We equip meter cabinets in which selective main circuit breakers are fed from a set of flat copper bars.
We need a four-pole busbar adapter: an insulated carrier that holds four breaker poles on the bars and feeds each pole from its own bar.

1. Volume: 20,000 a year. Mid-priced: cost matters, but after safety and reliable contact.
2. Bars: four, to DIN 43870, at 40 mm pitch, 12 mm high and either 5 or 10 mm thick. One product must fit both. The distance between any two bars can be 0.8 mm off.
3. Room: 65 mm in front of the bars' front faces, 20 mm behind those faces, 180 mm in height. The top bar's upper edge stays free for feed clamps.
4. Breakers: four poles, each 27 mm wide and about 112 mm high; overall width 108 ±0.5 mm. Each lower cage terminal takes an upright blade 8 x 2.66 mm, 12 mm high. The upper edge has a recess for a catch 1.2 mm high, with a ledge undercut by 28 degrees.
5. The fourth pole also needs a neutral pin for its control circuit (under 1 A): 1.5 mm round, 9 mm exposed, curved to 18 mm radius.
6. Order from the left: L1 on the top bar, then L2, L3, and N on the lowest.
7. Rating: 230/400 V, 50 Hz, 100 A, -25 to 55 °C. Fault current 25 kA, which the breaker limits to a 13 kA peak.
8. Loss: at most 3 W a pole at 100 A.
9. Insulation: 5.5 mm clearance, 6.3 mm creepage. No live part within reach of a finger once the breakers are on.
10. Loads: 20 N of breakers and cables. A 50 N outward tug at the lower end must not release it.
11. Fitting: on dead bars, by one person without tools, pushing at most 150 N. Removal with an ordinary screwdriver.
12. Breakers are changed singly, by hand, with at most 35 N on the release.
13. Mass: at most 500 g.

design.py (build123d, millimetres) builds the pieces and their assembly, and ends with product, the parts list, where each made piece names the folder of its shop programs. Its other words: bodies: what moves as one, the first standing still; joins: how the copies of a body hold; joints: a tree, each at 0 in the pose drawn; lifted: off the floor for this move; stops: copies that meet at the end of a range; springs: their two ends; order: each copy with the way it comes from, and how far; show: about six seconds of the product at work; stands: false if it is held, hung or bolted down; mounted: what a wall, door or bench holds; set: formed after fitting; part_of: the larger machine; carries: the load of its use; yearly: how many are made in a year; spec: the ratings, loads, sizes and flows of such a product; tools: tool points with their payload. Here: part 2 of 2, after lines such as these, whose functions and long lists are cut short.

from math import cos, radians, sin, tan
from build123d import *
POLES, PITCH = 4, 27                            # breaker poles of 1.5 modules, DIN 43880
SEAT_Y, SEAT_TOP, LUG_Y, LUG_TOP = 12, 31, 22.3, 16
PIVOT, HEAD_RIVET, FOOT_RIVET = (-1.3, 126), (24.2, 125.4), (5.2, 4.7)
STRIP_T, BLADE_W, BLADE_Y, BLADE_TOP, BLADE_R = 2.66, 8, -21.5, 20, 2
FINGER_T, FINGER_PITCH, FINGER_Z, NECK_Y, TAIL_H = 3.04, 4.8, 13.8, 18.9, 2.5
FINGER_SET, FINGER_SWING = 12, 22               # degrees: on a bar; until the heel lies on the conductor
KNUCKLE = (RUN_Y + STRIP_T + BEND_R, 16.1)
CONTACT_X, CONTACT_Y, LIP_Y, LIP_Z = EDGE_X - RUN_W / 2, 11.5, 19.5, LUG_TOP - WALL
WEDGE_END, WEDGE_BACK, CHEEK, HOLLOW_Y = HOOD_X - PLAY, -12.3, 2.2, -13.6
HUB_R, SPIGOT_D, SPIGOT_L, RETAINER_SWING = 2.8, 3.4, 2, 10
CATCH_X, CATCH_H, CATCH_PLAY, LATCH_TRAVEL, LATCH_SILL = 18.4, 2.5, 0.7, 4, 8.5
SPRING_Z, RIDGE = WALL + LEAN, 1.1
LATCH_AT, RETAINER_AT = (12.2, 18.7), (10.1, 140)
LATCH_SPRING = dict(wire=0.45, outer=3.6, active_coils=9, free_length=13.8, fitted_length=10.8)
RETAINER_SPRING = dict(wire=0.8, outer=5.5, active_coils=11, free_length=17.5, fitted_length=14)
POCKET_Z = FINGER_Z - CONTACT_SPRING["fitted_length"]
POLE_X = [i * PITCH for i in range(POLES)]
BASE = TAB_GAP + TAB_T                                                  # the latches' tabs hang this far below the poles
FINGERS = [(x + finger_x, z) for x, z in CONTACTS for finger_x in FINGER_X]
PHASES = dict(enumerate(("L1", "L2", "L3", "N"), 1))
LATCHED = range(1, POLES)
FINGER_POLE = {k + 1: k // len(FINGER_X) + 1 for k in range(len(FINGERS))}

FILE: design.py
def pole_steps(n):
    """Everything goes into the body from its open side, and the cover snaps on. The fingers are greased, and held down on their springs by tongs."""
    conductor, fingers = f"Conductor {PHASES[n]}-1", [k for k, pole in FINGER_POLE.items() if pole == n]
    from_above = {"from": [0, 0, 1], "travel": 20}
    if n in LATCHED:
        terminal = [{"put": [f"Foot-{n}"]}, {"put": [conductor], **from_above}]
    else:       # the pin is soldered in before any plastic comes near
        terminal = [{"group": "neutral", "steps": [{"put": [conductor]}, {"put": ["Neutral pin-1"], "from": [1, 0, 0], "travel": 10}]},
                    {"put": ["Neutral foot-1"]}, {"put": ["@neutral"], **from_above}]
    contact = [{"put": [f"Contact carrier-{n}"]}, *[{"put": [f"Contact {piece}-{k}" for k in fingers], **from_above} for piece in ("spring", "finger")]]
    inserts = [f"@terminal {n}", f"@contact {n}", f"@wedge {n}", *([f"Latch spring-{n}", f"Latch-{n}"] if n in LATCHED else []), f"Cover {PHASES[n]}-1"]
    return [{"put": [f"Body-{n}"]},
            {"group": f"terminal {n}", "steps": terminal},
            {"group": f"contact {n}", "steps": contact},
            {"group": f"wedge {n}", "steps": [{"put": [f"Retainer-{n}"]}, {"put": [f"Retainer spring-{n}"], "from": [0, 1, 0], "travel": 20}]},
            *[{"put": [copy], "from": [1, 0, 0], "travel": 35} for copy in inserts]]


GREY, HOUSING = "#b4b7b9 plastic", "PA6-GF30 V0"
SPRING_WIRE = "stainless spring steel 301"
product = {
    "name": "Four-pole busbar adapter",
    "yearly": 20000,
    "pieces": {
        **{name: {"folder": name.lower().replace(" ", "_"), "material": HOUSING, "finish": GREY}
           for name in ("Body", *[f"Cover {p}" for p in PHASES.values()], "Retainer", "Foot", "Neutral foot", "Latch", "Spacer", "Latch spacer", "Contact carrier", "Blade cap")},
        **{f"Conductor {p}": {"folder": f"conductor_{p.lower()}", "material": "copper ETP", "finish": "silver"} for p in PHASES.values()},
        "Contact finger": {"folder": "finger", "material": "copper ETP", "finish": "silver"},
        "Neutral pin": {"folder": "neutral_pin", "material": "brass C260", "finish": "brass"},
        **{f"{name} spring": {"folder": f"{name.lower()}_spring", "material": SPRING_WIRE, "finish": "steel"}
           for name in ("Contact", "Latch", "Retainer")},
        # The rivet has the standard's section and head, and is ordered to length
        "Rivet": {"bought": "tubular rivet DIN 7340 A 3 x 0.3 x 108", "material": "steel DC01", "finish": "zinc steel", "grams": 2.1, "set": True},
    },
    # The latches are only keyed together by their tongues
    "bodies": {"frame": ["Body-1"],
               **{f"retainer {n}": [f"Retainer-{n}"] for n in PHASES},
               **{f"finger {k}": [f"Contact finger-{k}"] for k in FINGER_POLE},
               "latch": [f"{piece}-{n}" for piece in ("Latch", "Latch spacer") for n in LATCHED]},
    # A rivet's tail is rolled over the last cover; on the first body its ready-made head only bears
    "joins": [*[[f"Rivet-{k}", copy, "stake"] for k in (1, 2, 3) for copy in ("Body-1", "Cover N-1")],
              *[[f"Cover {p}-1", f"Body-{n}", "snap"] for n, p in PHASES.items()],
              *[[f"Latch spacer-{n}", f"Latch-{n}", "snap"] for n in LATCHED],
              *[[f"Spacer-{n}", f"Body-{n}", "snap"] for n in PHASES],
              *[[f"Blade cap-{n}", f"Conductor {p}-1", "snap"] for n, p in PHASES.items()],
              ["Neutral pin-1", "Conductor N-1", "solder"]],
    "joints": [*[{"name": f"retainer {n}", "type": "hinge", "on": "frame", "moves": f"retainer {n}", "at": [x + RETAINER_AT[0], PIVOT[0], BASE + PIVOT[1]],
                  "axis": [-1, 0, 0], "range": [0, RETAINER_SWING]} for n, x in enumerate(POLE_X, 1)],
               *[{"name": f"finger {k}", "type": "hinge", "on": "frame", "moves": f"finger {k}", "at": [x, KNUCKLE[0], z + KNUCKLE[1]],
                  "axis": [-1, 0, 0], "range": [0, FINGER_SWING]} for k, (x, z) in enumerate(FINGERS, 1)],
               {"name": "latch", "type": "slide", "on": "frame", "moves": "latch", "at": [CATCH_X, LUG_Y, BASE + LATCH_SILL], "axis": [0, 0, -1],
                "range": [0, LATCH_TRAVEL], "lifted": True}],       # the adapter is held or hangs on the bars when the latch moves
    "stops": [*[{"joint": f"retainer {n}", "at": at, "between": [f"Retainer-{n}", f"Body-{n}"]} for n in PHASES for at in (0, RETAINER_SWING)],
              *[{"joint": f"finger {k}", "at": at, "between": [f"Contact finger-{k}", stop]}
                for k, n in FINGER_POLE.items() for at, stop in ((0, f"Body-{n}"), (FINGER_SWING, f"Conductor {PHASES[n]}-1"))],
              *[{"joint": "latch", "at": at, "between": ["Latch-1", "Body-1"]} for at in (0, LATCH_TRAVEL)]],
    "springs": [*[{"copy": f"Retainer spring-{n}", "from": [f"retainer {n}", [x + RETAINER_AT[0], WEDGE_BACK, BASE + RETAINER_AT[1]]],
                   "to": ["frame", [x + RETAINER_AT[0], WEDGE_BACK + RETAINER_SPRING["fitted_length"], BASE + RETAINER_AT[1]]]} for n, x in enumerate(POLE_X, 1)],
                *[{"copy": f"Contact spring-{k}", "from": ["frame", [x, CONTACT_Y, z + POCKET_Z]],
                   "to": [f"finger {k}", [x, CONTACT_Y, z + FINGER_Z]]} for k, (x, z) in enumerate(FINGERS, 1)],
                *[{"copy": f"Latch spring-{n}", "from": ["frame", [x + LATCH_AT[0], LATCH_AT[1], BASE + SPRING_Z]],
                   "to": ["latch", [x + LATCH_AT[0], LATCH_AT[1], BASE + SPRING_Z + LATCH_SPRING["fitted_length"]]]} for n, x in zip(LATCHED, POLE_X)]],
    # A slave pin holds each retainer until the front rivet pushes it out
    "order": [*[{"group": f"pole {n}", "steps": pole_steps(n)} for n in PHASES],
              {"put": ["@pole 1"]},
              *[{"put": [f"@pole {n}"], "from": [1, 0, 0], "travel": 20} for n in (2, 3, 4)],
              {"put": ["Rivet-1", "Rivet-2", "Rivet-3"], "from": [-1, 0, 0], "travel": 115},
              {"put": [f"Spacer-{n}" for n in PHASES], "from": [0, 0, 1], "travel": 30},
              {"put": [f"Blade cap-{n}" for n in PHASES], "from": [0, 0, 1], "travel": 30},
              {"put": [f"Latch spacer-{n}" for n in LATCHED], "path": [[0, 0, 9], [-8, 0, 0], [0, 15, 0]]}],
    "show": [{"move": {"latch": LATCH_TRAVEL, **{f"finger {k}": FINGER_SET for k in FINGER_POLE}}, "seconds": 1},
             {"move": {"latch": 0}, "seconds": 0.5},
             *[{"move": {f"retainer {n}": at}, "seconds": 0.6} for n in PHASES for at in (RETAINER_SWING, 0)]],
    "carries": [{"on": [*[f"Foot-{n}" for n in LATCHED], "Neutral foot-1"], "newtons": 20}],     # four breaker poles and their cables
    "stands": False,
    "mounted": [f"Body-{n}" for n in PHASES],
    "part_of": "meter cabinet with a 40 mm busbar system",
    # 25 kA is the conditional rating, with a breaker that limits the peak to 13 kA: 6 to 8 N of repulsion a finger against 17 N of contact force
    "spec": {"size": [POLES * PITCH, 73, 158], "volts": 400, "amps": 100, "hz": 50, "ka": 25, "bil_kv": 6, "watts_lost": 6, "cooling": "AN", "grams": 428,
             "mates": [*[[f"Body-{n}", "seats for bars 12x5 and 12x10 at 40, DIN 43870"] for n in PHASES],
                       *[[f"Conductor {p}-1", f"breaker terminal blade {BLADE_W} x {STRIP_T}"] for p in PHASES.values()]],
             "loads": [{"joint": "retainer 1", "newtons": 30}, {"joint": "latch", "newtons": 40}],
             # The foot swings out by 20 to 24 degrees about the top bar, and the adapter is then lowered off it
             "swap": {"pull": [0, -1, 0], "grip": "Foot-1", "release": "latch", "live": False, "tools": True}},
}
